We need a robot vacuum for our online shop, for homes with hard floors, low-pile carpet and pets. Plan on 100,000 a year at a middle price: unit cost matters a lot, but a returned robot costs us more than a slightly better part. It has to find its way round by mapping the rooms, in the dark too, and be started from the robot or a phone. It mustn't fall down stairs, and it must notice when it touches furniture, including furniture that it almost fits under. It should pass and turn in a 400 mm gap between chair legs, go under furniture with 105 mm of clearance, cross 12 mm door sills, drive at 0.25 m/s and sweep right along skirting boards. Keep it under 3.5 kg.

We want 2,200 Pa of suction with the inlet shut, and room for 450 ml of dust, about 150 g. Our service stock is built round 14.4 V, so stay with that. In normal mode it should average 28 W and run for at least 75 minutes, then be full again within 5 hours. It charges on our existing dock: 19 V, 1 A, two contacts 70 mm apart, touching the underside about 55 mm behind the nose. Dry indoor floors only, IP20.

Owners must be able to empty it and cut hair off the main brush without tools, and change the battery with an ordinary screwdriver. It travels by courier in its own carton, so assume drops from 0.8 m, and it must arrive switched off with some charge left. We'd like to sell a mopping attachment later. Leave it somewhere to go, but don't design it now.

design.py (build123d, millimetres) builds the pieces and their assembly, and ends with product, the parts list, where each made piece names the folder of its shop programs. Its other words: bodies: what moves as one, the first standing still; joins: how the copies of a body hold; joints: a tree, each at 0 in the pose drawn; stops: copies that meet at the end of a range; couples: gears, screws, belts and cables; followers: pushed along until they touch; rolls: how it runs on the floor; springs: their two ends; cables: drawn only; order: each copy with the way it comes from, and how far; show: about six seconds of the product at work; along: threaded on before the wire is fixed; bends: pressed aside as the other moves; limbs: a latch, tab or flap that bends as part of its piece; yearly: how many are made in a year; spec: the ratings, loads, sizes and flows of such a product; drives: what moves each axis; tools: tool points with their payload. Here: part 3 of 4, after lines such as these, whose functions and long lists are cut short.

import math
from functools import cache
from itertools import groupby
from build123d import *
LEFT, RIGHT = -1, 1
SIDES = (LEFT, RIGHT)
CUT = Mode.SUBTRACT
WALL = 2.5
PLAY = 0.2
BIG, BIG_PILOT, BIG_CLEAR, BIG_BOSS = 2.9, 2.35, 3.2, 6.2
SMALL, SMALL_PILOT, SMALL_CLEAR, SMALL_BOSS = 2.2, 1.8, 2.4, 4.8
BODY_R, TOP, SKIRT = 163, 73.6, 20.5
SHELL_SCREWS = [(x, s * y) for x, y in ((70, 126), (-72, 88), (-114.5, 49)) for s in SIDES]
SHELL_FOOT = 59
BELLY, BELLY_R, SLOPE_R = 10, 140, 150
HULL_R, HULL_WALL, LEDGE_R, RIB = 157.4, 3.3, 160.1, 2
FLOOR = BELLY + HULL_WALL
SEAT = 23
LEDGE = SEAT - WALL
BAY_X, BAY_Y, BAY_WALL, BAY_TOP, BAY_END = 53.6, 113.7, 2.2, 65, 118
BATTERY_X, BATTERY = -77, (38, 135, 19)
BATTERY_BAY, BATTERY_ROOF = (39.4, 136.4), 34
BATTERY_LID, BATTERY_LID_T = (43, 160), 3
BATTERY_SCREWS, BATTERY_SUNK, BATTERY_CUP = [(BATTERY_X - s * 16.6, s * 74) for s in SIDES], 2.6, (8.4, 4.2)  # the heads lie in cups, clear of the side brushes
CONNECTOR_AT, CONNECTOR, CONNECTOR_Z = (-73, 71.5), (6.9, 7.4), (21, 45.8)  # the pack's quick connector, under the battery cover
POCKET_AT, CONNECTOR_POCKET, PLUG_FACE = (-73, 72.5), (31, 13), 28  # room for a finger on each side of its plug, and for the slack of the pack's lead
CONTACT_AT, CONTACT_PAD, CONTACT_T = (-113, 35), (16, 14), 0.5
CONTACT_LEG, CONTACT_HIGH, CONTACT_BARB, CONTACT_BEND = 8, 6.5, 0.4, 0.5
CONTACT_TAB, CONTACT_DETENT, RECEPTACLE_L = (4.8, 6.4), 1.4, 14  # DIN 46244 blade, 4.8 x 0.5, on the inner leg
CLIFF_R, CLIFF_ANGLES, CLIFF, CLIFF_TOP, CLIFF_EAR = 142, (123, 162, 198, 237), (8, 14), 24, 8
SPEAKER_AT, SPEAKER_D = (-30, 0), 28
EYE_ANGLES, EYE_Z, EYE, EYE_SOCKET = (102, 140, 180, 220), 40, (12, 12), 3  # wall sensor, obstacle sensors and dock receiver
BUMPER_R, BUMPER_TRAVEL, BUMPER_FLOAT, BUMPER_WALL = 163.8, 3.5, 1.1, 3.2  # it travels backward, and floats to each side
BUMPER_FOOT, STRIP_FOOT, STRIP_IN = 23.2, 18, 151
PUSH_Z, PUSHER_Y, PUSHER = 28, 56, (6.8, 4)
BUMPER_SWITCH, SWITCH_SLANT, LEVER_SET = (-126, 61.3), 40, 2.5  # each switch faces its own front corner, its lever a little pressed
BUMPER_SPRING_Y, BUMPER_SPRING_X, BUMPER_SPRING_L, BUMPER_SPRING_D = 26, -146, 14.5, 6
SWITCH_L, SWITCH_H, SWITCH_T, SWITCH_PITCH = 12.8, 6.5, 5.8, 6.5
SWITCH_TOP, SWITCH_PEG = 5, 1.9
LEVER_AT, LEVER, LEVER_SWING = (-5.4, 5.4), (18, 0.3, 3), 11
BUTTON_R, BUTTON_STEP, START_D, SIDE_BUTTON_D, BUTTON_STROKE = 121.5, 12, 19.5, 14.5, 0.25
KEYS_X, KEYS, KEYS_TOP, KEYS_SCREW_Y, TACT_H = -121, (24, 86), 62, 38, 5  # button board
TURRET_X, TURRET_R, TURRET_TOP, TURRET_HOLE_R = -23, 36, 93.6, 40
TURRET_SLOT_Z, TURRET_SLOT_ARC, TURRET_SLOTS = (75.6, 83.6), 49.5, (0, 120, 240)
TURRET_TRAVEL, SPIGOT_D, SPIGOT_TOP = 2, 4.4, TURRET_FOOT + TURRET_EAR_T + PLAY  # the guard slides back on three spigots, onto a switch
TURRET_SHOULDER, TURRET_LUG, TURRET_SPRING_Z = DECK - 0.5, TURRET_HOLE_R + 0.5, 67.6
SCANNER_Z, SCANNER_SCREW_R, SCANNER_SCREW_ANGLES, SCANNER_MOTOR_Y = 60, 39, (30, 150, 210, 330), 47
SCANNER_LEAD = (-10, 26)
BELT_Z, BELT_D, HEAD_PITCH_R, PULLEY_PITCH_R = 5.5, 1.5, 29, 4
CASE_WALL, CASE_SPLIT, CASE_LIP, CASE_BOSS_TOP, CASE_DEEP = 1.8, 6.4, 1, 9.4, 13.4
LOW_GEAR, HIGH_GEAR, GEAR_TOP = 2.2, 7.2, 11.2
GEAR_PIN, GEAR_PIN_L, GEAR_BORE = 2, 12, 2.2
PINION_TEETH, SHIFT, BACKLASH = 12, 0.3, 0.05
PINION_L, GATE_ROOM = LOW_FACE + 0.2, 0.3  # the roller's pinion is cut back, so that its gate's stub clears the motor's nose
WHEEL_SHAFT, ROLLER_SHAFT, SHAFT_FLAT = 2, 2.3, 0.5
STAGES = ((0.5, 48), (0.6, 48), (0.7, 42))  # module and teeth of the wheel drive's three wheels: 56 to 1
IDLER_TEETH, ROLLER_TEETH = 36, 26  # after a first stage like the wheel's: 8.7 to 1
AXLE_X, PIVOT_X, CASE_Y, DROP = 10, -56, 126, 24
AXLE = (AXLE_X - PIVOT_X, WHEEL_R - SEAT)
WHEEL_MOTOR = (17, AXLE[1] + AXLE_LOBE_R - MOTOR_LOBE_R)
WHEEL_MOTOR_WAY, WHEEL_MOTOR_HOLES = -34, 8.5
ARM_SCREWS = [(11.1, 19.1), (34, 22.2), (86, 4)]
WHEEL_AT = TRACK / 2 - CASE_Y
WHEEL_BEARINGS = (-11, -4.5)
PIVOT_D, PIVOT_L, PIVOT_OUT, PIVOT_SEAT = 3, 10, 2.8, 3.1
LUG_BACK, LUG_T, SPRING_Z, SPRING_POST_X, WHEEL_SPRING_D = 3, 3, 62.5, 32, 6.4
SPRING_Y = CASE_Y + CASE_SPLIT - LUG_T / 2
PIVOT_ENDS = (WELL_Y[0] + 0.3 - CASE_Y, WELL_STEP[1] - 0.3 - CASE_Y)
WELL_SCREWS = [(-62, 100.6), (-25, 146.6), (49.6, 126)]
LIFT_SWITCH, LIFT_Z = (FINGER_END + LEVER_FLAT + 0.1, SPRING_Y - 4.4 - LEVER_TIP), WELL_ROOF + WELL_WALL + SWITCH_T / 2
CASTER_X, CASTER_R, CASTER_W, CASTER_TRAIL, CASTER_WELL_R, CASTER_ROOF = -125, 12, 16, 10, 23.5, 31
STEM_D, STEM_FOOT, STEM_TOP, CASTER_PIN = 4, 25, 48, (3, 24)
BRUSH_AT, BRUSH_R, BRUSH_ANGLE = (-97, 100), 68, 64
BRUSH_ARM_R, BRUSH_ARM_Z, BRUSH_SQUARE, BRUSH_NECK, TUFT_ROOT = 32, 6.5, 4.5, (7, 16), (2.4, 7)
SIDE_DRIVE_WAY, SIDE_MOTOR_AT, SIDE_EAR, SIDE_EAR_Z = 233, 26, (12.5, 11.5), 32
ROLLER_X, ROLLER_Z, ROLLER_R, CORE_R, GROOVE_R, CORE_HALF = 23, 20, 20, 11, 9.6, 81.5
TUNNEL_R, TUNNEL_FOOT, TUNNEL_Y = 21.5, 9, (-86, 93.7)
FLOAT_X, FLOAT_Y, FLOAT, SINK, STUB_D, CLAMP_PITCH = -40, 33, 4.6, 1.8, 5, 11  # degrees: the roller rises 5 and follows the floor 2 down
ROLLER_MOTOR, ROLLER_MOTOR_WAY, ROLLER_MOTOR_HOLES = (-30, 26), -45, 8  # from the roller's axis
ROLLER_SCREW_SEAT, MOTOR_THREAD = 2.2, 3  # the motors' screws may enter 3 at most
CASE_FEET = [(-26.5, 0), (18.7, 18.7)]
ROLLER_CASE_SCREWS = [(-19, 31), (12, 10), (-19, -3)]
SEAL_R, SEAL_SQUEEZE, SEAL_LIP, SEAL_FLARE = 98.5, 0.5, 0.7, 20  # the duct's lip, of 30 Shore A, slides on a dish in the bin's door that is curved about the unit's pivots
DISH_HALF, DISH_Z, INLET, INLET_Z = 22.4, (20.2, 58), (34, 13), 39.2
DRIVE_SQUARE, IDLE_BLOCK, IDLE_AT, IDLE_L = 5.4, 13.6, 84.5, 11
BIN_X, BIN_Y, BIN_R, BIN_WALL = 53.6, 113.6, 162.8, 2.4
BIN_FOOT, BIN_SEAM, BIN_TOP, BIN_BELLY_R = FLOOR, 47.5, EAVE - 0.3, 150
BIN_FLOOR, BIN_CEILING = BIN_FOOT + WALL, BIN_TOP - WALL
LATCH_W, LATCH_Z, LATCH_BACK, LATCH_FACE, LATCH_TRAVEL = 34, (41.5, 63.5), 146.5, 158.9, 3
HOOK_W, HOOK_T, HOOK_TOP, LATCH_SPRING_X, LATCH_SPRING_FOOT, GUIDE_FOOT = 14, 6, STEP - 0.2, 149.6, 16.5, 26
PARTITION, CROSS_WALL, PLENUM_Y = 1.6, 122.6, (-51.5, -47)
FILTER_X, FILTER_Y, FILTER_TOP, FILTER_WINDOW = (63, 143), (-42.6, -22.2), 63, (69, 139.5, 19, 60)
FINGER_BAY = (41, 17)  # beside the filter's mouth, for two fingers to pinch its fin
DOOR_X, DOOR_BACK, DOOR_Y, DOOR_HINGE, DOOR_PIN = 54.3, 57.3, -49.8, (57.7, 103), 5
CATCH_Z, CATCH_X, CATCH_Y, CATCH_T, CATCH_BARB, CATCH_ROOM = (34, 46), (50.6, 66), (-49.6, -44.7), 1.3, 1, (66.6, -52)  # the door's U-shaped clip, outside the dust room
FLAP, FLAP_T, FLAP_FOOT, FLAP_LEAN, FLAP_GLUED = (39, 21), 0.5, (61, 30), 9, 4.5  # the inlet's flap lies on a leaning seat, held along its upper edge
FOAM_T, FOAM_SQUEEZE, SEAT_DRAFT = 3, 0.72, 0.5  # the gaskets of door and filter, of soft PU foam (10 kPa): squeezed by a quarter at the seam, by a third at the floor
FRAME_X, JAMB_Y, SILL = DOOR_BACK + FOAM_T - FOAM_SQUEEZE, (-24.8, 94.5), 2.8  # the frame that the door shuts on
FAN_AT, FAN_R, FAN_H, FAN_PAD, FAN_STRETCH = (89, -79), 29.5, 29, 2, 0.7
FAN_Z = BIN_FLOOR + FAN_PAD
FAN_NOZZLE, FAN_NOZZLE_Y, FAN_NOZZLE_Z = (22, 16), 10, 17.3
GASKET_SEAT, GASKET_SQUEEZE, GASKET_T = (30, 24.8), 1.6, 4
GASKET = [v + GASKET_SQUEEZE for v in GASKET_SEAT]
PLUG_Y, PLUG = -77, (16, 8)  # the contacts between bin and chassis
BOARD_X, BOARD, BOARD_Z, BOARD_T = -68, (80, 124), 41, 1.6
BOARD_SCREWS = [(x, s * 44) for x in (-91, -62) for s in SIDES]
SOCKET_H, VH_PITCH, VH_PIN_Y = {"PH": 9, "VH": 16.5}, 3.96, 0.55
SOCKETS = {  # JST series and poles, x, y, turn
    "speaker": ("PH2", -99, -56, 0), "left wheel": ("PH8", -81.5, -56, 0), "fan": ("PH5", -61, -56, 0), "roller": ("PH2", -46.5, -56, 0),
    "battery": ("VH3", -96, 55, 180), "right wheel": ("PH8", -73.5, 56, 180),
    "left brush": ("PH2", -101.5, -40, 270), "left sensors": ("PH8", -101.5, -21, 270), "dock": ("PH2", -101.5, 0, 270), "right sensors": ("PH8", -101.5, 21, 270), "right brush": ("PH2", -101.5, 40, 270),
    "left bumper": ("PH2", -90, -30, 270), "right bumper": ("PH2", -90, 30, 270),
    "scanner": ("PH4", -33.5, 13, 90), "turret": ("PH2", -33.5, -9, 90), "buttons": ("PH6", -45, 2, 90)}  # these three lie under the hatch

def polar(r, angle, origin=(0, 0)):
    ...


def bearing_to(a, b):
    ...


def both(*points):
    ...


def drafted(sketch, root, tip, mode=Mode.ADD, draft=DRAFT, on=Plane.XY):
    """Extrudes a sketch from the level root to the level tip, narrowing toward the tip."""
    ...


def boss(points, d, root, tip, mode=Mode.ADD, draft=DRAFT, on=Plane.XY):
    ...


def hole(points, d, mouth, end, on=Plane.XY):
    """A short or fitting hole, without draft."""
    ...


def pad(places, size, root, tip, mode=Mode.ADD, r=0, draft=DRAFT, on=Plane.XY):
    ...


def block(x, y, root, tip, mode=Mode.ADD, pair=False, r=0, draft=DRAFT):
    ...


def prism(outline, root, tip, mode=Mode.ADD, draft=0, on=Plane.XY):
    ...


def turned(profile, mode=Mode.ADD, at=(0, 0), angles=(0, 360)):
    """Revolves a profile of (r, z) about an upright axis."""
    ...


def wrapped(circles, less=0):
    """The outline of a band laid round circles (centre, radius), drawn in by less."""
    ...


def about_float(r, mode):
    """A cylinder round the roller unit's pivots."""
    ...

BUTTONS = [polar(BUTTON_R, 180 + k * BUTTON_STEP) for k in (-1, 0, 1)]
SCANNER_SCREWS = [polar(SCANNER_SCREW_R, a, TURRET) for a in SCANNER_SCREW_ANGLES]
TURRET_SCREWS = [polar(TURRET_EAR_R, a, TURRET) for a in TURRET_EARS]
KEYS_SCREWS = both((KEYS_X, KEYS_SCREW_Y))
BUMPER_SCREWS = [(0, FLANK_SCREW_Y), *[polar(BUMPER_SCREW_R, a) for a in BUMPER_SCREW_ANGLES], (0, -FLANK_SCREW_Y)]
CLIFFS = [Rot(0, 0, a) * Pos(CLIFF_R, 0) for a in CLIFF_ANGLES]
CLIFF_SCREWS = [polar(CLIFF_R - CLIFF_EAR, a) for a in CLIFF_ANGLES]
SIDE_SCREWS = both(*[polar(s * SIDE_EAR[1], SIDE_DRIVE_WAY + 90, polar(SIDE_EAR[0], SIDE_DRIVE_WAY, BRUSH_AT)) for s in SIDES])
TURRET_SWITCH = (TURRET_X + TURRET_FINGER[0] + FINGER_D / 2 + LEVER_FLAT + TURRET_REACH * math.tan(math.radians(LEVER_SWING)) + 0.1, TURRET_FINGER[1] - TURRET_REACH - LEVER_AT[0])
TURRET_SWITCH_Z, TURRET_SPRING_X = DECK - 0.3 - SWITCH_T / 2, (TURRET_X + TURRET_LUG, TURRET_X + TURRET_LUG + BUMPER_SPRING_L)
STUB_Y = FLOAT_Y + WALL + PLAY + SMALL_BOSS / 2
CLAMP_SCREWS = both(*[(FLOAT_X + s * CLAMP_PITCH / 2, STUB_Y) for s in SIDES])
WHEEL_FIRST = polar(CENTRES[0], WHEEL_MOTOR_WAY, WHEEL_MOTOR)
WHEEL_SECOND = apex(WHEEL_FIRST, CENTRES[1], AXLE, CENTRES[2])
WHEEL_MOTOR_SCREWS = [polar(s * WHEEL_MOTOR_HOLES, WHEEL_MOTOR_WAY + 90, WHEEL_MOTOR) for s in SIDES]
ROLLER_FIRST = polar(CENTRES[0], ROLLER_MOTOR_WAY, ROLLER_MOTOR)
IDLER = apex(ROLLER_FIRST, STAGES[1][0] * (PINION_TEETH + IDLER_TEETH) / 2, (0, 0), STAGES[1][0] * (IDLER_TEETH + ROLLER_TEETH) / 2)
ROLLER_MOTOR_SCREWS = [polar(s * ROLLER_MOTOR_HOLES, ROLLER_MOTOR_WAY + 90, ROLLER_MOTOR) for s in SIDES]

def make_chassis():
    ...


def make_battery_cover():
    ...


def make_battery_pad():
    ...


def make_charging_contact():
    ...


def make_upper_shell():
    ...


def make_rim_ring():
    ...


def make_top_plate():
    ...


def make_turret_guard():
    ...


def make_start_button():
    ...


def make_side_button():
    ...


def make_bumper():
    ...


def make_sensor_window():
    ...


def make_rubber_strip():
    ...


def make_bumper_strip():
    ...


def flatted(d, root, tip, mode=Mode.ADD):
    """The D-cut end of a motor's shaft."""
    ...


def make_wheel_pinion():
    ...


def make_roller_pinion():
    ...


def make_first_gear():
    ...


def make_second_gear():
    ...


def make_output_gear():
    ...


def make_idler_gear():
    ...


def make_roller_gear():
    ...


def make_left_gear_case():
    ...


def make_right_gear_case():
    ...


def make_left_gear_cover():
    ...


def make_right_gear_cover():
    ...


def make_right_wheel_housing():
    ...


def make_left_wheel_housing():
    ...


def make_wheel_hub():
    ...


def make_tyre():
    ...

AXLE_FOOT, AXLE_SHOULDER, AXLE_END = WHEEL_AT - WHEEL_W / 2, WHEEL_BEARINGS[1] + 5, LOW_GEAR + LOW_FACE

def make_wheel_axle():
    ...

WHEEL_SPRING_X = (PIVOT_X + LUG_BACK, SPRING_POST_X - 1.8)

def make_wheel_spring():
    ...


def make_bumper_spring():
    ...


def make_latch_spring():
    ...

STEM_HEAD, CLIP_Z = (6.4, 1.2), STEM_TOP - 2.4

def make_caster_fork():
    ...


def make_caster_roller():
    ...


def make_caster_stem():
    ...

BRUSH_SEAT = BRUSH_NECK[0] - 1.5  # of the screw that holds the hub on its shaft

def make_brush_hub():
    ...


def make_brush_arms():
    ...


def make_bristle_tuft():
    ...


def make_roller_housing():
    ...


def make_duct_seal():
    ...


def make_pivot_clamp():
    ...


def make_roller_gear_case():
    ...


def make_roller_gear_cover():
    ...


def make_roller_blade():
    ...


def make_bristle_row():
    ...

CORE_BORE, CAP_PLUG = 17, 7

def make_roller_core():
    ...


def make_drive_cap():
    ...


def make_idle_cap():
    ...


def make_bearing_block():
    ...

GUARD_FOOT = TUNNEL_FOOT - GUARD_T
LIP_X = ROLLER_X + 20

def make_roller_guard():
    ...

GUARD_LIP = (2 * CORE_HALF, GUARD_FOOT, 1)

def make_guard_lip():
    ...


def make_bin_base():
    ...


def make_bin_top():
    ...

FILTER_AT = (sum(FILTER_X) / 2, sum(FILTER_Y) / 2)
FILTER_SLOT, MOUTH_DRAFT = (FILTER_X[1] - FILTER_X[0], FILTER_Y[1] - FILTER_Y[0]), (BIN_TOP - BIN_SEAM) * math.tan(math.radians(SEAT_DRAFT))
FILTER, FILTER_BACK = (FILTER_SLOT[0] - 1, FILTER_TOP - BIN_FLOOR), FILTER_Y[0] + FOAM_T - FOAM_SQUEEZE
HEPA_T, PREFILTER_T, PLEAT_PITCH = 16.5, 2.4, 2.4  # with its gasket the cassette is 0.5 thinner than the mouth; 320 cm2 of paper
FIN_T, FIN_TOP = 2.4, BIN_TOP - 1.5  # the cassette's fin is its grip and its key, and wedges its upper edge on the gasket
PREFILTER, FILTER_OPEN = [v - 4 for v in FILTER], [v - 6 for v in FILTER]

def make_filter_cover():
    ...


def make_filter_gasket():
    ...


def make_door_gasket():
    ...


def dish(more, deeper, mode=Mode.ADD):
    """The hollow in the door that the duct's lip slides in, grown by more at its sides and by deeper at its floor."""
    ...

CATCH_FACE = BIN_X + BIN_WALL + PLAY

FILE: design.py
FLAP_PLANE = Plane(origin=(FLAP_FOOT[0], 0, FLAP_FOOT[1]), x_dir=(0, 1, 0), z_dir=(math.cos(math.radians(FLAP_LEAN)), 0, math.sin(math.radians(FLAP_LEAN))))


def catch_gap(mode=Mode.ADD):
    """The room between the two legs of the door's clip."""
    pad([(CATCH_Y[0] + CATCH_T + 1, sum(CATCH_Z) / 2)], (2, CATCH_Z[1] - CATCH_Z[0] + 1), CATCH_FACE, CATCH_X[1] - 1.5, mode, on=Plane.YZ)


def door_inlet(mode=Mode.ADD):
    pad([(0, INLET_Z)], INLET, DOOR_X, DOOR_X + 8, mode, r=3, on=Plane.YZ)


def make_bin_door():
    (x, y), low, high = DOOR_HINGE, BIN_FLOOR + PLAY, BIN_CEILING - PLAY
    (outer, inner), catch_z, catch_h = CATCH_Y, sum(CATCH_Z) / 2, CATCH_Z[1] - CATCH_Z[0]
    seat_top, lean = polar(FLAP[1] + 0.1, 90 + FLAP_LEAN, FLAP_FOOT), 90 + FLAP_LEAN
    with BuildPart() as brow:  # carries the dish on past the door's face
        pad([(0, DISH_Z[1] - 5)], (2 * DISH_HALF, 10), DOOR_X, DOOR_X - 4, on=Plane.YZ)
        about_float(SEAL_R, CUT)
    with BuildPart() as relief:  # cores the brow out
        pad([(0, DISH_Z[1] - 3.2)], (2 * DISH_HALF - 4, 3.2), DOOR_BACK, DOOR_X - 2, on=Plane.YZ)
        about_float(SEAL_R + 2.4, CUT)
    with BuildPart() as door:
        block((DOOR_X, DOOR_BACK), (outer + CATCH_T + 2, y), low, high, draft=0)
        dish(1.4, 2.4)
        prism([(DOOR_BACK - 1, FLAP_FOOT[1] - 0.5), polar(-0.5, lean, FLAP_FOOT), seat_top, (seat_top[0] + 0.6, seat_top[1] + 0.1), (seat_top[0] + 0.6, seat_top[1] + 1.4), (DOOR_BACK - 1, seat_top[1] + 1.4)],
              -FLAP[0] / 2 - 0.5, FLAP[0] / 2 + 0.5, on=Plane.XZ)  # the flap's seat, with a ledge that locates it
        dish(0, 0, CUT)
        add(brow.part)
        add(relief.part, mode=CUT)
        block((DOOR_X, x), (y - x + DOOR_X, y), low, high, draft=0)
        boss([DOOR_HINGE], 2 * (x - DOOR_X), low, high, draft=0)
        pad([(y, (low + high) / 2)], (3, high - low - 7), x + 4, DOOR_BACK, CUT, on=Plane.YZ)
        boss([DOOR_HINGE], DOOR_PIN, BIN_FOOT + 0.3, low, draft=0)
        boss([DOOR_HINGE], DOOR_PIN, high, BIN_TOP - 0.3, draft=0)
        door_inlet(CUT)
        # the clip: a square barb behind the bin's wall, and a tab that the thumb presses to free it
        pad([((outer + inner) / 2, catch_z)], (inner - outer, catch_h), CATCH_FACE, CATCH_X[1], on=Plane.YZ)
        pad([(outer + CATCH_T / 2, catch_z)], (CATCH_T, catch_h), CATCH_FACE, CATCH_X[0], on=Plane.YZ)
        catch_gap(CUT)
        tip = DOOR_Y - CATCH_BARB
        prism([(CATCH_FACE, outer + 0.5), (CATCH_FACE, tip), (CATCH_FACE + 0.5, tip), (CATCH_FACE + 4.5, outer + 0.5)], CATCH_Z[0] + 0.5, CATCH_Z[1] - 0.5)
    return door.part


def make_inlet_flap():
    with BuildPart() as flap:
        pad([(0, 0)], FLAP, 0, FLAP_T, r=1, draft=0)
    return flap.part


def make_bin_latch():
    low, high = LATCH_Z
    middle, size = [(0, (low + high) / 2)], (LATCH_W, high - low)
    with BuildPart() as hook:  # its ramp rises at 26 degrees
        pad([(0, (high - 1 + HOOK_TOP + 1) / 2)], (HOOK_W, HOOK_TOP + 2 - high), LATCH_FACE, LATCH_FACE - HOOK_T, on=Plane.YZ)
        prism([(LATCH_FACE, high - 1), (LATCH_FACE, HOOK_TOP), (LATCH_FACE - 0.6, HOOK_TOP), (LATCH_FACE - HOOK_T, HOOK_TOP - 2.6), (LATCH_FACE - HOOK_T, high - 1)], -HOOK_W, HOOK_W, Mode.INTERSECT, on=Plane.XZ)
        pad([(0, high + 1)], (HOOK_W - 4, 2.2), LATCH_FACE - HOOK_T, LATCH_FACE - 2, CUT, on=Plane.YZ)
    with BuildPart() as latch:
        pad(middle, size, LATCH_FACE, BODY_R + 1, r=3, on=Plane.YZ)
        pad(middle, size, LATCH_FACE, LATCH_BACK, r=3, on=Plane.YZ)
        turned([(0, low - 1), (BIN_R + 0.2, low - 1), (BIN_R + 0.2, high + 1), (0, high + 1)], Mode.INTERSECT)
        guide = [(LATCH_W / 2 + 2, GUIDE_FOOT), (LATCH_W / 2 + 3.2, low), (LATCH_W / 2 + 3.2, BIN_CEILING - 3), (LATCH_W / 2 + 2.6, BIN_CEILING)]
        prism([(s * y, z) for s in (1, -1) for y, z in guide[::s]], LATCH_FACE, LATCH_FACE - 1.8, on=Plane.YZ)  # guide plate
        add(hook.part)
        pad(middle, [v - 4.4 for v in size], BODY_R + 1, LATCH_BACK + 2, CUT, r=1.8, on=Plane.YZ, draft=1)
    return latch.part


def make_fan_mount():
    r, grip = FAN_R, FAN_R - FAN_STRETCH
    with BuildPart() as mount:
        turned([(r - 5, 0), (r + FAN_PAD, 0), (r + FAN_PAD - 0.1, 5.5), (grip + 0.05, 5.5), (grip, FAN_PAD), (r - 5, FAN_PAD)])
    return mount.part


GASKET_HOLE, GASKET_WINDOW = FAN_Z + FAN_NOZZLE_Z - BIN_SEAM + GASKET_SEAT[1] / 2, [v - GASKET_SQUEEZE for v in FAN_NOZZLE]


def make_fan_gasket():
    with BuildPart() as gasket:
        pad([(0, 0)], GASKET, 0, GASKET_T, draft=0)
        pad([(0, GASKET_HOLE)], GASKET_WINDOW, 0, GASKET_T, CUT, draft=0)
    return gasket.part


# Boards

def bare_board(size, holes):
    with BuildPart() as board:
        pad([(0, 0)], size, 0, BOARD_T, r=3, draft=0)
        hole(holes, 2.7, 0, BOARD_T)
    return board.part


BOARD_HOLES = [(x - BOARD_X, y) for x, y in BOARD_SCREWS]
KEYS_HOLES = both((0, KEYS_SCREW_Y))
KEYS_SOCKET = (-5, 12.5)


def vh_pins(poles):
    return [((k - (poles - 1) / 2) * VH_PITCH, VH_PIN_Y) for k in range(poles)]


def make_main_board():
    kind, x, y, turn = SOCKETS["battery"]
    with BuildPart() as board:
        add(bare_board(BOARD, BOARD_HOLES))
        hole([Pos(x - BOARD_X, y) * Rot(0, 0, turn) * Pos(*at) for at in vh_pins(int(kind[2:]))], 1.7, 0, BOARD_T)
    return board.part


def make_button_board():
    return bare_board(KEYS, KEYS_HOLES)

# Bought parts

def tapping_screw(d, length):
    head, high = {BIG: (2.75, 2.4), SMALL: (2.1, 1.8)}[d]
    with BuildPart() as screw:
        turned([(0, -length), (0.1 * d, -length), (d / 2, 0.8 * d - length), (d / 2, 0), (head, 0), (head, 0.55 * high), (0.65 * head, high), (0, high)])
        pad([Rot(0, 0, a) for a in (0, 90)], (head, 0.22 * d), high, 0.45 * high, CUT, draft=0)
    return screw.part


def make_turret_screw():
    with BuildPart() as screw:
        add(tapping_screw(SMALL, 6.5))
        boss([(0, 0)], SPIGOT_D + 2.2, 0, 0.6, draft=0)
    return screw.part


def motor_screw(d, length, high):
    with BuildPart() as screw:
        turned([(0, -length), (0.38 * d, -length), (d / 2, 0.3 - length), (d / 2, 0), (d, 0), (d, 0.45 * high), (0.6 * d, high), (0, high)])
        pad([Rot(0, 0, a) for a in (0, 90)], (d, 0.22 * d), high, 0.45 * high, CUT, draft=0)
    return screw.part


def dowel(d, length):
    with BuildPart() as pin:
        boss([(0, 0)], d, 0, length, draft=0)
        chamfer(pin.edges().filter_by(GeomType.CIRCLE), d / 10)
    return pin.part


def bearing_ring(bore, outside, width, outer):
    split = bore + 0.315 * (outside - bore)
    low, high = (split + 0.1, outside) if outer else (bore, split)
    with BuildPart() as ring:
        turned([(low / 2, 0), (high / 2, 0), (high / 2, width), (low / 2, width)])
    return ring.part


def make_e_clip():
    with BuildPart() as clip:
        boss([(0, 0)], 7, 0, 0.6, draft=0)
        hole([(0, 0)], 3.2, 0, 0.6)
        prism([(0, -1.35), (4, -1.8), (4, 1.8), (0, 1.35)], 0, 0.6, CUT)
    return clip.part


def motor_can(d, length, boss_d, boss_h, shaft, holes, thread):
    with BuildPart() as can:
        turned([(shaft / 2 + 0.02, boss_h), (boss_d / 2, boss_h), (boss_d / 2, 0), (d / 2 - 0.8, 0), (d / 2, -0.8), (d / 2, 3 - length), (d / 2 - 0.5, 3 - length), (d / 2 - 0.5, -length), (shaft / 2 + 0.02, -length)])
        hole([(s * holes, 0) for s in SIDES], thread, 0, -MOTOR_THREAD)
    return can.part


WHEEL_MOTOR_L, ROLLER_MOTOR_L, SCANNER_MOTOR_L = 30.8, 37.8, 12.3


def make_wheel_motor():
    with BuildPart() as motor:
        add(motor_can(24.4, WHEEL_MOTOR_L, 6.4, 1.6, WHEEL_SHAFT, WHEEL_MOTOR_HOLES, 2))
        turned([(2, -WHEEL_MOTOR_L), (11, -WHEEL_MOTOR_L), (11, -WHEEL_MOTOR_L - 1.6), (2, -WHEEL_MOTOR_L - 1.6)])  # encoder board
        pad([Rot(0, 0, a) * Pos(8.4, 0) for a in (45, 135)], (1.6, 4), -WHEEL_MOTOR_L - 1.6, -WHEEL_MOTOR_L - 5, draft=0)  # Hall sensors
        pad([(0, -8.6)], (8, 3), -WHEEL_MOTOR_L - 1.6, -WHEEL_MOTOR_L - 5, draft=0)  # lead
    return motor.part


def make_wheel_rotor():
    with BuildPart() as rotor:
        boss([(0, 0)], WHEEL_SHAFT, LOW_GEAR - 0.1, -WHEEL_MOTOR_L - 5.4, draft=0)
        flatted(WHEEL_SHAFT, LOW_GEAR - 0.1, 9)
        turned([(WHEEL_SHAFT / 2 - 0.3, 9), (WHEEL_SHAFT, 9), (WHEEL_SHAFT, 8.7 - WHEEL_SHAFT / 2)], CUT)
        boss([(0, 0)], 13, -WHEEL_MOTOR_L - 2.4, -WHEEL_MOTOR_L - 5, draft=0)  # magnet disc
    return rotor.part


def make_roller_motor():
    with BuildPart() as motor:
        add(motor_can(27.7, ROLLER_MOTOR_L, 10, 2, ROLLER_SHAFT, ROLLER_MOTOR_HOLES, 2.5))
        pad([Rot(0, 0, a) * Pos(0, 9) for a in (45, 225)], (2.8, 0.4), -ROLLER_MOTOR_L, -ROLLER_MOTOR_L - 5, draft=0)
    return motor.part


def make_roller_rotor():
    with BuildPart() as rotor:
        boss([(0, 0)], ROLLER_SHAFT, LOW_GEAR + GATE_ROOM, -ROLLER_MOTOR_L, draft=0)
        flatted(ROLLER_SHAFT, LOW_GEAR + GATE_ROOM, 12)
        turned([(ROLLER_SHAFT / 2 - 0.3, 12), (ROLLER_SHAFT, 12), (ROLLER_SHAFT, 11.7 - ROLLER_SHAFT / 2)], CUT)
    return rotor.part


def make_side_drive():
    z = SEAT + PLAY
    ears = both(SIDE_EAR)
    with BuildPart() as drive:
        boss([(0, 0)], 21, z, SIDE_EAR_Z + 1.8, draft=0)
        boss([(SIDE_MOTOR_AT, 0)], 24, z, SIDE_EAR_Z + 1.8, draft=0)
        block((0, SIDE_MOTOR_AT), (-8, 8), z, SIDE_EAR_Z + 1.8, draft=0)
        pad([(SIDE_EAR[0], 0)], (6, 2 * SIDE_EAR[1] + 5.6), SIDE_EAR_Z, SIDE_EAR_Z + 1.8, r=2.6, draft=0)
        turned([(0, SIDE_EAR_Z), (10.5, SIDE_EAR_Z), (10.5, 51), (10, 51), (10, 54), (3, 54), (3, 55.2), (0, 55.2)], at=(SIDE_MOTOR_AT, 0))
        boss([(0, 0)], 10.6, z, z - 4, draft=0)
        hole([(0, 0)], 7.1, z - 4, z + 6)
        hole(ears, SMALL_CLEAR, SIDE_EAR_Z, SIDE_EAR_Z + 2)
    return drive.part


def make_side_output():
    with BuildPart() as output:
        boss([(0, 0)], 7, SEAT + 6, BRUSH_NECK[1] + PLAY, draft=0)
        pad([(0, 0)], (BRUSH_SQUARE,) * 2, BRUSH_NECK[1] + PLAY, BRUSH_NECK[0], draft=0)
        hole([(0, 0)], SMALL_PILOT, BRUSH_NECK[0], BRUSH_NECK[1] - 2)
    return output.part


def make_scanner_base():
    motor = [(0, SCANNER_MOTOR_Y)]
    ears = [polar(SCANNER_SCREW_R, a) for a in SCANNER_SCREW_ANGLES]
    with BuildPart() as base:
        drafted(wrapped([((0, 0), 35), (motor[0], 14)]), 0, 2, draft=0)
        boss(ears, 9, 0, 2, draft=0)
        drafted(wrapped([((0, 0), 35), (motor[0], 14)]), 2, 6, draft=0)
        drafted(wrapped([((0, 0), 35), (motor[0], 14)], 1.5), 2, 6, CUT, 0)
        boss([(0, 0)], 25, 2, 10, draft=0)  # bearing spigot, with the coil that feeds the head
        turned([(0, 0), (12.2, 0), (12.2, 2.5 - SCANNER_MOTOR_L), (11.7, 2.5 - SCANNER_MOTOR_L), (11.7, -SCANNER_MOTOR_L), (0, -SCANNER_MOTOR_L)], at=motor[0])
        pad([SCANNER_LEAD], (10, 4), 0, -4, draft=0)
        hole(ears, SMALL_CLEAR, 0, 2)
        hole(motor, 2.04, 2, -6)
    return base.part


def pulley_groove(r):
    half = BELT_D / 2
    return [(r + 1, BELT_Z - 1.8), (r + 1, BELT_Z - half - 0.3), (r - half, BELT_Z - half + 0.3), (r - half, BELT_Z + half - 0.3), (r + 1, BELT_Z + half + 0.3), (r + 1, BELT_Z + 1.8)]


def make_scanner_head():
    top, beam = TURRET_TOP - 4 - SCANNER_Z, sum(TURRET_SLOT_Z) / 2 - SCANNER_Z
    with BuildPart() as head:
        turned([(12.55, BELT_Z - 1.8), *pulley_groove(HEAD_PITCH_R), (31, BELT_Z + 3), (31, top - 2), (29, top), (0, top), (0, 10), (12.55, 10)])
        hole([(-13, beam)], 7, 20, 32, Plane.YZ)  # laser
        hole([(11, beam)], 10, 20, 32, Plane.YZ)  # lens
        hole([polar(25, a) for a in (60, 180, 300)], 4, top, top - 2)
    return head.part


def make_scanner_pulley():
    with BuildPart() as pulley:
        turned([(0, -6), (1, -6), (1, BELT_Z - 1.8), *pulley_groove(PULLEY_PITCH_R), (0, BELT_Z + 1.8)])
    return pulley.part


def make_scanner_belt():
    with BuildPart() as belt:
        path = wrapped([((0, 0), HEAD_PITCH_R + 0.2), ((0, SCANNER_MOTOR_Y), PULLEY_PITCH_R + 0.2)]).wire()
        with BuildSketch(Plane(origin=path @ 0, z_dir=path % 0)):
            Circle(BELT_D / 2)
        sweep(path=path)
    return belt.part


def make_fan_housing():
    nozzle = [(FAN_NOZZLE_Y, FAN_NOZZLE_Z)]
    with BuildPart() as housing:
        boss([(0, 0)], 2 * FAN_R, 0, FAN_H, draft=0)
        pad(nozzle, FAN_NOZZLE, 0, CROSS_WALL + 4 - FAN_AT[0], draft=0, on=Plane.YZ)
        hole([(0, 1)], 2 * FAN_R - 5, 7, FAN_H - 1.5)
        pad(nozzle, [v - 3 for v in FAN_NOZZLE], 0, 50, CUT, draft=0, on=Plane.YZ)
        hole([(0, 0)], 30, FAN_H, FAN_H - 2)
        boss([(0, 0)], 18, 7, 13, draft=0)  # stator
        hole([(0, 0)], 3.05, 13, 3)
    return housing.part


def make_fan_impeller():
    with BuildPart() as impeller:
        turned([(0, 3), (1.5, 3), (1.5, 13.3), (10, 13.3), (10, 8), (23.5, 8), (23.5, 9.2), (12, 10), (11, 15), (3, 19), (0, 19)])
        pad([Rot(0, 0, a) * Pos(17.5, 0) * Rot(0, 0, 40) for a in range(0, 360, 40)], (12, 1), 9, 25, draft=0)
        turned([(14.5, 25), (23.5, 24), (23.5, 25.2), (14.5, 26.6)])
    return impeller.part


def make_battery():
    wide, long, high = BATTERY
    with BuildPart() as pack:
        pad([(0, high / 2)], (wide, high), -long / 2, long / 2, r=7, draft=0, on=Plane.XZ)
    return pack.part


def make_battery_connector():
    """The upper half of a Micro-Fit pair of 2 x 2 poles; it snaps into a panel."""
    half, deep = CONNECTOR[0] / 2, CONNECTOR[1] / 2
    with BuildPart() as connector:
        pad([(0, 0)], CONNECTOR, PLUG_FACE, CONNECTOR_Z[1], draft=0)
        pad([(0, 0)], (CONNECTOR[0] + 4, CONNECTOR[1]), BATTERY_ROOF + WALL, BATTERY_ROOF + WALL + 1.2, draft=0)
        pad([(0, 0)], [v - 1.6 for v in CONNECTOR], PLUG_FACE, PLUG_FACE + 6, CUT, draft=0)
        for side in SIDES:
            prism([(side * half, BATTERY_ROOF - 3), (side * (half + 0.7), BATTERY_ROOF - 0.05), (side * half, BATTERY_ROOF - 0.05)], 1.5 - deep, deep - 1.5, on=Plane.XZ)
    return connector.part


def make_battery_plug():
    """Its lower half, on the pack's lead, with the thumb latch."""
    half, foot = CONNECTOR[0] / 2, CONNECTOR_Z[0]
    with BuildPart() as plug_half:
        pad([(0, 0)], CONNECTOR, foot, PLUG_FACE, draft=0)
        pad([(0, 0)], [v - 1.6 for v in CONNECTOR], PLUG_FACE, PLUG_FACE + 6, draft=0)
        prism([(half, foot + 4), (half + 1.4, foot + 4), (half + 2, foot), (half + 3, foot), (half + 2.2, PLUG_FACE + 2), (half + 1.2, PLUG_FACE + 2), (half + 1.2, foot + 5), (half, foot + 5)], -1.7, 1.7, on=Plane.XZ)
    return plug_half.part


def make_contact_receptacle():
    (wide, long), half = CONTACT_TAB, CONTACT_T / 2
    with BuildPart() as receptacle:
        pad([(0, 0)], (wide + 0.9, 1.8), 0, long + 0.6, r=0.6, draft=0)
        pad([(0, 0)], (wide + 0.1, 2 * half - 0.04), 0, long + 0.1, CUT, draft=0)
        boss([(0, 0)], 2.4, long + 0.6, RECEPTACLE_L, draft=0)
    return receptacle.part


def make_hepa_filter():
    pleats, count = HEPA_T - PREFILTER_T, int(FILTER_OPEN[0] / PLEAT_PITCH)
    places = [(k - count + 1) * PLEAT_PITCH / 2 for k in range(2 * count - 1)]
    edge, top, reach = -FILTER[1] / 2, FILTER_TOP - FIN_TOP - FILTER[1] / 2, FILTER_Y[1] + FINGER_BAY[1] - MOUTH_DRAFT - FILTER_BACK
    with BuildPart() as cassette:
        pad([(0, 0)], FILTER, 0, HEPA_T, draft=0)
        pad([(0, 0)], PREFILTER, HEPA_T, pleats, CUT, draft=0)
        pad([(x, 0) for x in places[1::2]], (1.6, FILTER_OPEN[1]), 0, pleats - 1, CUT, draft=2.5)
        pad([(x, 0) for x in places[::2]], (1.6, FILTER_OPEN[1]), pleats, 1, CUT, draft=2.5)
        fin = [(edge + 1.6, HEPA_T / 2), (top, HEPA_T / 2), (top, reach), (top + 1.2, reach), (top + 5, reach - 1.5), (top + 13, reach - 1.5), (top + 13, HEPA_T + 3.5), (edge + 1.6, HEPA_T + 3.5)]
        prism(fin, -FIN_T / 2, FIN_T / 2, on=Plane.YZ)
        prism([(top, HEPA_T), (top, reach - 2), (top + 1.2, reach - 2), (top + 1.2, HEPA_T)], -FIN_T / 2 - 0.6, FIN_T / 2 + 0.6, on=Plane.YZ)  # a bead for the fingertips
    return cassette.part


def make_prefilter():
    with BuildPart() as mat:
        pad([(0, 0)], [v + 0.8 for v in PREFILTER], 0, PREFILTER_T, draft=0)
    return mat.part


def make_switch_case():
    foot = SWITCH_TOP - SWITCH_H
    with BuildPart() as case:
        block((-SWITCH_L / 2, SWITCH_L / 2), (foot, SWITCH_TOP), -SWITCH_T / 2, SWITCH_T / 2, draft=0)
        pad([(k * 5.08, foot - 1.75) for k in (-1, 0, 1)], (1.2, 3.5), -0.25, 0.25, draft=0)
        hole([(s * SWITCH_PITCH / 2, 0) for s in SIDES], 2, -SWITCH_T / 2, SWITCH_T / 2)
        for side in SIDES:
            pad([LEVER_AT], (2, 1.8), side * (LEVER[2] / 2 + 0.1), side * SWITCH_T / 2, draft=0)
        hole([LEVER_AT], 1.1, -2.5, 2.5)
    return case.part


def make_switch_lever():
    long, thick, wide = LEVER
    with BuildPart() as lever:
        boss([LEVER_AT], 1, -2.45, 2.45, draft=0)
        pad([Pos(*LEVER_AT) * Rot(0, 0, LEVER_SWING) * Pos(long / 2, 0)], (long, thick), -wide / 2, wide / 2, draft=0)
    return lever.part


def make_tact_body():
    with BuildPart() as body:
        pad([(0, 0)], (6, 6), 0, 3.5, draft=0)
        pad(both((0, 2.25)), (9, 0.7), 0, 0.3, draft=0)
        hole([(0, 0)], 3.7, 3.5, 2.7 - BUTTON_STROKE)
    return body.part


def make_tact_plunger():
    with BuildPart() as plunger:
        boss([(0, 0)], 3.5, 2.7, TACT_H, draft=0)
    return plunger.part


def make_cliff_sensor():
    with BuildPart() as sensor:
        pad([(0, 0)], CLIFF, 14, CLIFF_TOP - 1.6, draft=0)
        block((-CLIFF_EAR - 2.6, CLIFF[0] / 2), (-CLIFF[1] / 2, CLIFF[1] / 2), CLIFF_TOP - 1.6, CLIFF_TOP, r=2, draft=0)
        boss(both((0, 3.2)), 4.6, 14, 12.8, draft=20)
        pad([(0, 0)], (4, 7), CLIFF_TOP, CLIFF_TOP + 3, draft=0)
        hole([(-CLIFF_EAR, 0)], SMALL_CLEAR, CLIFF_TOP - 1.6, CLIFF_TOP)
    return sensor.part


def make_obstacle_sensor():
    inner, half = HULL_R - HULL_WALL, EYE[0] / 2
    with BuildPart() as sensor:
        block((inner - 3.6, inner - 0.1), (-half - 2, half + 2), 0, EYE[1], draft=0)
        block((inner - 1, HULL_R), (-half, half), 0, EYE[1], draft=0)
        block((HULL_R - 0.2, HULL_R + 0.7), (-half - 2, half + 2), 0, EYE[1], draft=0)
        block((inner - 3.6, inner - 0.1), (-5, 5), EYE[1], EYE[1] + EYE_SOCKET, draft=0)  # socket, with the loom's plug in
        boss([(s * 3, EYE[1] / 2) for s in SIDES], 4.6, HULL_R, HULL_R + 1.6, draft=20, on=Plane.YZ)
    return sensor.part


def contact_block(front, rear, flanges):
    with BuildPart() as contacts:
        block((front, rear), (-PLUG[0] / 2, PLUG[0] / 2), 0, PLUG[1], draft=0)
        for x in flanges:
            block(x, (-PLUG[0] / 2 - 1.5, PLUG[0] / 2 + 1.5), 0, PLUG[1], draft=0)
    return contacts.part


def make_bay_contacts():
    with BuildPart() as contacts:
        add(contact_block(BAY_X - 7, BIN_X - 0.7, [(BAY_X - 7, BAY_X - BAY_WALL + 0.4)]))
        pad([(k * 3, PLUG[1] / 2) for k in range(-2, 3)], (1.6, 4), BIN_X - 0.7, BIN_X, draft=0, on=Plane.YZ)  # spring leaves, as the bin presses them in by 1.2
    return contacts.part


def make_bin_contacts():
    return contact_block(BIN_X, BIN_X + 3.5, [(BIN_X, BIN_X + 1), (BIN_X + BIN_WALL + 0.1, BIN_X + 3.5)])


def make_loudspeaker():
    r = SPEAKER_D / 2
    with BuildPart() as speaker:
        turned([(0, 1.2), (4.8, 2), (r - 2, 0.6), (r - 2, 0), (r, 0), (r, 1.1), (r - 2.5, 1.1), (11, 3.1), (6.75, 3.1), (6.75, 5), (0, 5)])
    return speaker.part


def socket(kind):
    """An upright JST header with its plug in: PH, surface mounted, or VH, on pins."""
    poles, high = int(kind[2:]), SOCKET_H[kind[:2]]
    with BuildPart() as header:
        if kind.startswith("VH"):
            pad([(0, 0)], (VH_PITCH * poles - 0.1, 8.5), 0, 3.2, draft=0)
            pad([(0, -0.5)], (VH_PITCH * poles, 6.4), 3.2, high, draft=0)
            pad([(0, 3.4)], (VH_PITCH * poles - 4, 1.6), 3.2, high - 2, draft=0)  # lock
            pad(vh_pins(poles), (1.14, 1.14), 0, -2.7, draft=0)
        else:
            pad([(0, 0)], (2 * poles + 5.9, 5), 0, 6.6, draft=0)
            pad([(0, 0)], (2 * poles + 1.8, 4.4), 6.6, high, draft=0)
            pad([(0, 2.2)], (2 * poles - 1, 1.4), 6.6, 2.6, CUT, draft=0)  # key
    return header.part


# Places

UPSIDE_DOWN = Rot(180, 0, 0)


def across(x, y, z, side):
    """A place whose z points along the robot's y, toward a side."""
    return Plane(origin=(x, y, z), x_dir=(1, 0, 0), z_dir=(0, side, 0)).location


def on_arm(side, at=(0, 0), level=0, turn=0):
    return across(PIVOT_X + at[0], side * (CASE_Y + level), SEAT + at[1], side) * Rot(0, 0, -side * turn)


def on_case(at=(0, 0), level=0, turn=0):
    return across(ROLLER_X + at[0], TUNNEL_Y[0] - level, ROLLER_Z + at[1], LEFT) * Rot(0, 0, turn)


def switch_place(at, z, side, way, slant=0):
    """A microswitch that lies flat, its lever in front and pointing this way along y, turned by slant toward its side."""
    return Plane(origin=(at[0], side * at[1], z), x_dir=(*polar(way, 90 - side * slant), 0), z_dir=(0, 0, way)).location


def meshed(driver, turn, count, driven, driven_count):
    """The turn at which a gear's gaps meet the teeth of its driver."""
    way = bearing_to(driver, driven)
    return way + 180 + (180 + (way - turn) * count) / driven_count


FIRST_TURN = meshed(WHEEL_MOTOR, 0, PINION_TEETH, WHEEL_FIRST, STAGES[0][1])
SECOND_TURN = meshed(WHEEL_FIRST, FIRST_TURN, PINION_TEETH, WHEEL_SECOND, STAGES[1][1])
AXLE_TURN = meshed(WHEEL_SECOND, SECOND_TURN, PINION_TEETH, AXLE, STAGES[2][1])
ROLLER_FIRST_TURN = meshed(ROLLER_MOTOR, 0, PINION_TEETH, ROLLER_FIRST, STAGES[0][1])
IDLER_TURN = meshed(ROLLER_FIRST, ROLLER_FIRST_TURN, PINION_TEETH, IDLER, IDLER_TEETH)
ROLLER_TURN = meshed(IDLER, IDLER_TURN, IDLER_TEETH, (0, 0), ROLLER_TEETH)
BUMPER_AT = Pos(-BUMPER_TRAVEL, 0, 0)
ROLLER_AT = across(ROLLER_X, 0, ROLLER_Z, LEFT)
SCANNER_AT = Pos(TURRET_X, 0, SCANNER_Z)
BRUSHES = [Pos(BRUSH_AT[0], s * BRUSH_AT[1]) * Rot(0, 0, s * BRUSH_ANGLE) for s in SIDES]
BUMPER_SWITCHES = [switch_place(BUMPER_SWITCH, PUSH_Z, s, -s, SWITCH_SLANT) for s in SIDES]
BUMPER_LEVERS = [place * Pos(*LEVER_AT) * Rot(0, 0, -LEVER_SET) * Pos(*LEVER_AT).inverse() for place in BUMPER_SWITCHES]
TURRET_SWITCH_PLACE = switch_place(TURRET_SWITCH, TURRET_SWITCH_Z, RIGHT, RIGHT)
CONTACTS = [Pos(CONTACT_AT[0], s * CONTACT_AT[1], BELLY - CONTACT_T) * Rot(0, 0, 90 - 90 * s) for s in SIDES]
RECEPTACLE_AT = Pos(0, (CONTACT_T - CONTACT_PAD[1]) / 2, CONTACT_T + CONTACT_HIGH)
LIFT_SWITCHES = [switch_place(LIFT_SWITCH, LIFT_Z, s, s) for s in SIDES]
FILTER_PLACE = across(FILTER_AT[0], FILTER_BACK, BIN_FLOOR + FILTER[1] / 2, RIGHT)
WHEEL_MOTORS = [on_arm(s, WHEEL_MOTOR, 0, WHEEL_MOTOR_WAY + 180 - 90 * s) for s in SIDES]
WHEEL_BEARING_PLACES = [on_arm(s, AXLE, level) for s in SIDES for level in WHEEL_BEARINGS]
CLAMP_Z = ROLLER_Z + STUB_D / 2 + 0.1
KEYS_Z = KEYS_TOP - BOARD_T


def sockets_of(kind):
    return [Pos(x, y, BOARD_Z + BOARD_T) * Rot(0, 0, turn) for its, x, y, turn in SOCKETS.values() if its == kind]


def socket_copy(name):
    kind = SOCKETS[name][0]
    return f"Socket {kind}-{[k for k, v in SOCKETS.items() if v[0] == kind].index(name) + 1}"


if __name__ == "__main__":
    big_screw, small_screw, long_screw = tapping_screw(BIG, 9.5), tapping_screw(SMALL, 6.5), tapping_screw(SMALL, 9.5)
    m2_screw, m2_5_screw, gear_pin, pivot_pin = motor_screw(2, 4, 1.6), motor_screw(2.5, 5, 2.1), dowel(GEAR_PIN, GEAR_PIN_L), dowel(PIVOT_D, PIVOT_L)
    wheel_inner, wheel_outer = bearing_ring(6, 13, 5, False), bearing_ring(6, 13, 5, True)
    pinion, first_gear, second_gear, output_gear = make_wheel_pinion(), make_first_gear(), make_second_gear(), make_output_gear()
    axle, hub, tyre, wheel_motor, wheel_rotor, wheel_spring = make_wheel_axle(), make_wheel_hub(), make_tyre(), make_wheel_motor(), make_wheel_rotor(), make_wheel_spring()
    side_drive, side_output, brush_hub, brush_arms, tuft = make_side_drive(), make_side_output(), make_brush_hub(), make_brush_arms(), make_bristle_tuft()
    blade, bristle_row, clamp, fan_mount = make_roller_blade(), make_bristle_row(), make_pivot_clamp(), make_fan_mount()
    switch, lever, tact, tact_plunger, side_button = make_switch_case(), make_switch_lever(), make_tact_body(), make_tact_plunger(), make_side_button()
    contact, cliff, eye, bumper_spring, e_clip = make_charging_contact(), make_cliff_sensor(), make_obstacle_sensor(), make_bumper_spring(), make_e_clip()
    receptacle, turret_screw = make_contact_receptacle(), make_turret_screw()
    header = {kind: socket(kind) for kind, *_ in SOCKETS.values()}
    assembly = Compound(children=[
        Location() * make_chassis(),  # Chassis-1
        Location() * make_upper_shell(),  # Upper shell-1
        Location() * make_rim_ring(),  # Rim ring-1
        Location() * make_top_plate(),  # Top plate-1
        Pos(TURRET_X, 0, 0) * make_turret_guard(),  # Turret guard-1
        Pos(*BUTTONS[1], TOP) * make_start_button(),  # Start button-1
        *[Pos(*at, TOP) * side_button for at in BUTTONS[::2]],  # Side button
        Pos(KEYS_X, 0, KEYS_Z) * make_button_board(),  # Button board-1
        *[Pos(*at, KEYS_TOP) * tact for at in BUTTONS],  # Tact switch
        *[Pos(*at, KEYS_TOP) * tact_plunger for at in BUTTONS],  # Tact plunger
        Pos(BOARD_X, 0, BOARD_Z) * make_main_board(),  # Main board-1
        *[place * header["PH2"] for place in sockets_of("PH2")],  # Socket PH2
        *[place * header["PH4"] for place in sockets_of("PH4")],  # Socket PH4
        *[place * header["PH5"] for place in sockets_of("PH5")],  # Socket PH5
        *[place * header["PH6"] for place in sockets_of("PH6")],  # Socket PH6
        Pos(KEYS_X + KEYS_SOCKET[0], KEYS_SOCKET[1], KEYS_Z) * Rot(0, 0, 90) * UPSIDE_DOWN * header["PH6"],  # Socket PH6-2
        *[place * header["PH8"] for place in sockets_of("PH8")],  # Socket PH8
        *[place * header["VH3"] for place in sockets_of("VH3")],  # Socket VH3
        Pos(BATTERY_X, 0, BELLY + BATTERY_LID_T + 1) * make_battery(),  # Battery-1
        Pos(*CONNECTOR_AT) * make_battery_connector(),  # Battery connector-1
        Pos(*CONNECTOR_AT) * make_battery_plug(),  # Battery plug-1
        Pos(BATTERY_X, 0, BATTERY_ROOF) * UPSIDE_DOWN * make_battery_pad(),  # Battery pad-1
        Pos(BATTERY_X, 0, BELLY) * make_battery_cover(),  # Battery cover-1
        *[place * contact for place in CONTACTS],  # Charging contact
        *[place * RECEPTACLE_AT * receptacle for place in CONTACTS],  # Contact receptacle
        *[place * cliff for place in CLIFFS],  # Cliff sensor
        *[Rot(0, 0, a) * Pos(0, 0, EYE_Z) * eye for a in EYE_ANGLES],  # Obstacle sensor
        Pos(*SPEAKER_AT, FLOOR + 1) * make_loudspeaker(),  # Loudspeaker-1
        BUMPER_AT * make_bumper(),  # Bumper-1
        BUMPER_AT * make_sensor_window(),  # Sensor window-1
        BUMPER_AT * make_rubber_strip(),  # Rubber strip-1
        BUMPER_AT * make_bumper_strip(),  # Bumper strip-1
        *[Pos(BUMPER_SPRING_X, s * BUMPER_SPRING_Y, PUSH_Z) * Rot(0, -90, 0) * bumper_spring for s in SIDES],  # Bumper spring
        Pos(TURRET_SPRING_X[0], 0, TURRET_SPRING_Z) * Rot(0, 90, 0) * bumper_spring,  # Bumper spring-3
        *[place * switch for place in (*BUMPER_SWITCHES, *LIFT_SWITCHES, TURRET_SWITCH_PLACE)],  # Microswitch
        *[place * lever for place in (*BUMPER_LEVERS, *LIFT_SWITCHES, TURRET_SWITCH_PLACE)],  # Microswitch lever
        SCANNER_AT * make_scanner_base(),  # Scanner base-1
        SCANNER_AT * Rot(0, 0, 180) * make_scanner_head(),  # Scanner head-1
        SCANNER_AT * Pos(0, SCANNER_MOTOR_Y, 0) * make_scanner_pulley(),  # Scanner pulley-1
        SCANNER_AT * Pos(0, 0, BELT_Z) * make_scanner_belt(),  # Scanner belt-1
        Location() * make_left_wheel_housing(),  # Left wheel housing-1
        Location() * make_right_wheel_housing(),  # Right wheel housing-1
        on_arm(LEFT) * make_left_gear_case(),  # Left gear case-1
        on_arm(RIGHT) * make_right_gear_case(),  # Right gear case-1
        on_arm(LEFT) * make_left_gear_cover(),  # Left gear cover-1
        on_arm(RIGHT) * make_right_gear_cover(),  # Right gear cover-1
        *[place * wheel_motor for place in WHEEL_MOTORS],  # Wheel motor
        *[on_arm(s, WHEEL_MOTOR) * wheel_rotor for s in SIDES],  # Wheel motor rotor
        *[on_arm(s, WHEEL_MOTOR, LOW_GEAR - 0.1) * pinion for s in SIDES],  # Wheel pinion
        *[on_arm(s, WHEEL_FIRST, LOW_GEAR, FIRST_TURN) * first_gear for s in SIDES],  # First gear
        *[on_arm(s, WHEEL_SECOND, GEAR_TOP, SECOND_TURN) * UPSIDE_DOWN * second_gear for s in SIDES],  # Second gear
        *[on_arm(s, AXLE, AXLE_END, AXLE_TURN) * UPSIDE_DOWN * output_gear for s in SIDES],  # Output gear
        *[on_arm(s, AXLE, 0, AXLE_TURN) * axle for s in SIDES],  # Wheel axle
        *[on_arm(s, AXLE, AXLE_END) * e_clip for s in SIDES],  # Retaining clip
        *[on_arm(s, AXLE, WHEEL_AT, AXLE_TURN) * hub for s in SIDES],  # Wheel hub
        *[on_arm(s, AXLE, WHEEL_AT) * tyre for s in SIDES],  # Tyre
        *[place * wheel_inner for place in WHEEL_BEARING_PLACES],  # Wheel bearing inner ring
        *[place * wheel_outer for place in WHEEL_BEARING_PLACES],  # Wheel bearing outer ring
        *[on_arm(s, at, (CASE_DEEP - GEAR_PIN_L) / 2) * gear_pin for s in SIDES for at in (WHEEL_FIRST, WHEEL_SECOND)],  # Gear pin
        *[on_arm(s, level=level) * pivot_pin for s in SIDES for level in (PIVOT_ENDS[0] - PIVOT_OUT, PIVOT_ENDS[1] + PIVOT_OUT - PIVOT_L)],  # Pivot pin
        *[on_arm(s, at, CASE_WALL) * m2_screw for s in SIDES for at in WHEEL_MOTOR_SCREWS],  # Wheel motor screw
        *[Pos(WHEEL_SPRING_X[0], s * SPRING_Y, SPRING_Z) * Rot(0, 90, 0) * wheel_spring for s in SIDES],  # Wheel spring
        Pos(CASTER_X, 0, 0) * make_caster_fork(),  # Caster fork-1
        Pos(CASTER_X, 0, 0) * make_caster_stem(),  # Caster stem-1
        Pos(CASTER_X, 0, CLIP_Z) * e_clip,  # Retaining clip-3
        across(CASTER_X + CASTER_TRAIL, 0, CASTER_R, LEFT) * make_caster_roller(),  # Caster roller-1
        across(CASTER_X + CASTER_TRAIL, CASTER_PIN[1] / 2, CASTER_R, LEFT) * dowel(*CASTER_PIN),  # Caster pin-1
        *[Pos(BRUSH_AT[0], s * BRUSH_AT[1]) * Rot(0, 0, s * SIDE_DRIVE_WAY) * side_drive for s in SIDES],  # Side gear motor
        *[place * side_output for place in BRUSHES],  # Side output shaft
        *[place * brush_hub for place in BRUSHES],  # Brush hub
        *[place * brush_arms for place in BRUSHES],  # Brush arms
        *[place * Rot(0, 0, a) * tuft for place in BRUSHES for a in (0, 180)],  # Bristle tuft
        Location() * make_roller_housing(),  # Roller housing-1
        Location() * make_duct_seal(),  # Duct seal-1
        *[Pos(FLOAT_X, s * STUB_Y, CLAMP_Z) * clamp for s in SIDES],  # Pivot clamp
        on_case() * make_roller_gear_case(),  # Roller gear case-1
        on_case() * make_roller_gear_cover(),  # Roller gear cover-1
        on_case(ROLLER_MOTOR, 0, ROLLER_MOTOR_WAY + 90) * make_roller_motor(),  # Roller motor-1
        on_case(ROLLER_MOTOR) * make_roller_rotor(),  # Roller motor rotor-1
        *[on_case(at, ROLLER_SCREW_SEAT) * m2_5_screw for at in ROLLER_MOTOR_SCREWS],  # Roller motor screw
        on_case(ROLLER_MOTOR, LOW_GEAR + GATE_ROOM) * make_roller_pinion(),  # Roller pinion-1
        on_case(ROLLER_FIRST, LOW_GEAR, ROLLER_FIRST_TURN) * first_gear,  # First gear-3
        on_case(IDLER, HIGH_GEAR, IDLER_TURN) * make_idler_gear(),  # Idler gear-1
        on_case(turn=ROLLER_TURN) * make_roller_gear(),  # Roller gear-1
        *[on_case(at, (CASE_DEEP - GEAR_PIN_L) / 2) * gear_pin for at in (ROLLER_FIRST, IDLER)],  # Gear pin
        on_case(level=0.9) * bearing_ring(10, 19, 5, False),  # Drive bearing inner ring-1
        on_case(level=0.9) * bearing_ring(10, 19, 5, True),  # Drive bearing outer ring-1
        ROLLER_AT * Rot(0, 0, 45) * make_roller_core(),  # Roller core-1

        *[ROLLER_AT * Rot(0, 0, a) * blade for a in (45, 225)],  # Roller blade
        *[ROLLER_AT * Rot(0, 0, a) * bristle_row for a in (135, 315)],  # Bristle row
        ROLLER_AT * Pos(0, 0, CORE_HALF) * Rot(0, 0, ROLLER_TURN) * make_drive_cap(),  # Drive cap-1
        across(ROLLER_X, CORE_HALF, ROLLER_Z, RIGHT) * make_idle_cap(),  # Idle cap-1
        across(ROLLER_X, CORE_HALF + 1 - CAP_PLUG, ROLLER_Z, RIGHT) * dowel(3, 14),  # Idle pin-1
        across(ROLLER_X, IDLE_AT, ROLLER_Z, RIGHT) * bearing_ring(3, 10, 4, False),  # Idle bearing inner ring-1
        across(ROLLER_X, IDLE_AT, ROLLER_Z, RIGHT) * bearing_ring(3, 10, 4, True),  # Idle bearing outer ring-1
        across(ROLLER_X, IDLE_AT, ROLLER_Z, RIGHT) * make_bearing_block(),  # Bearing block-1
        Location() * make_roller_guard(),  # Roller guard-1
        Plane.YZ.location * Pos(0, GUARD_FOOT - GUARD_LIP[1] / 2, LIP_X) * make_guard_lip(),  # Guard lip-1
        Location() * make_bin_base(),  # Bin base-1
        Location() * make_bin_top(),  # Bin top-1
        Location() * make_bin_door(),  # Bin door-1
        FLAP_PLANE.location * Pos(0, FLAP[1] / 2) * make_inlet_flap(),  # Inlet flap-1
        Plane.YZ.location * Pos(sum(JAMB_Y) / 2, (BIN_FLOOR + BIN_CEILING) / 2, DOOR_BACK) * make_door_gasket(),  # Door gasket-1
        Location() * make_bin_latch(),  # Bin latch-1
        Pos(LATCH_SPRING_X, 0, LATCH_SPRING_FOOT) * make_latch_spring(),  # Latch spring-1
        Pos(*FILTER_AT, FILTER_TOP) * make_filter_cover(),  # Filter cover-1
        FILTER_PLACE * make_hepa_filter(),  # HEPA filter-1
        FILTER_PLACE * Pos(0, 0, -FOAM_T) * make_filter_gasket(),  # Filter gasket-1
        FILTER_PLACE * Pos(0, 0, HEPA_T - PREFILTER_T) * make_prefilter(),  # Prefilter-1
        Pos(*FAN_AT, FAN_Z) * make_fan_housing(),  # Fan housing-1
        Pos(*FAN_AT, FAN_Z) * make_fan_impeller(),  # Fan impeller-1
        Pos(*FAN_AT, BIN_FLOOR) * fan_mount,  # Fan mount-1
        Pos(*FAN_AT, FAN_Z + FAN_H + FAN_PAD) * UPSIDE_DOWN * fan_mount,  # Fan mount-2
        Plane.YZ.location * Pos(FAN_AT[1] + FAN_NOZZLE_Y, BIN_SEAM - GASKET_SEAT[1] / 2, CROSS_WALL - 1.3) * make_fan_gasket(),  # Fan gasket-1
        Pos(0, PLUG_Y, BIN_SEAM) * make_bin_contacts(),  # Bin contacts-1
        Pos(0, PLUG_Y, BIN_SEAM) * make_bay_contacts(),  # Bay contacts-1
        *[Pos(*at, SHELL_FOOT - WALL) * UPSIDE_DOWN * big_screw for at in SHELL_SCREWS],  # Big screw
        *[Pos(x, s * y, LEDGE) * UPSIDE_DOWN * big_screw for s in SIDES for x, y in WELL_SCREWS],  # Big screw
        *[Pos(*at, BELLY + BATTERY_SUNK) * UPSIDE_DOWN * big_screw for at in BATTERY_SCREWS],  # Big screw
        *[on_arm(s, at, CASE_DEEP) * long_screw for s in SIDES for at in ARM_SCREWS],  # Long screw
        *[on_case(at, CASE_DEEP) * long_screw for at in ROLLER_CASE_SCREWS],  # Long screw
        *[BUMPER_AT * Pos(*at, STRIP_FOOT + 1.3) * UPSIDE_DOWN * long_screw for at in BUMPER_SCREWS],  # Long screw
        *[on_case(at, CASE_WALL) * small_screw for at in CASE_FEET],  # Small screw
        *[Pos(*at, CLIFF_TOP) * small_screw for at in CLIFF_SCREWS],  # Small screw
        *[Pos(*at, SIDE_EAR_Z + 1.8) * small_screw for at in SIDE_SCREWS],  # Small screw
        *[Pos(*at, CLAMP_Z + 1.8) * small_screw for at in CLAMP_SCREWS],  # Small screw
        *[Pos(*at, BOARD_Z + BOARD_T) * small_screw for at in BOARD_SCREWS],  # Small screw
        *[Pos(*at, KEYS_Z) * UPSIDE_DOWN * small_screw for at in KEYS_SCREWS],  # Small screw
        *[Pos(*at, SCANNER_Z + 2) * small_screw for at in SCANNER_SCREWS],  # Small screw
        *[place * Pos(0, 0, BRUSH_SEAT) * UPSIDE_DOWN * small_screw for place in BRUSHES],  # Small screw
        *[Pos(*at, SPIGOT_TOP) * turret_screw for at in TURRET_SCREWS],  # Turret screw
    ])


# The product

X, Y, Z = (1, 0, 0), (0, 1, 0), (0, 0, 1)
BACK, UP, FORWARD, DOWN, TO_LEFT = X, Z, (-1, 0, 0), (0, 0, -1), (0, -1, 0)
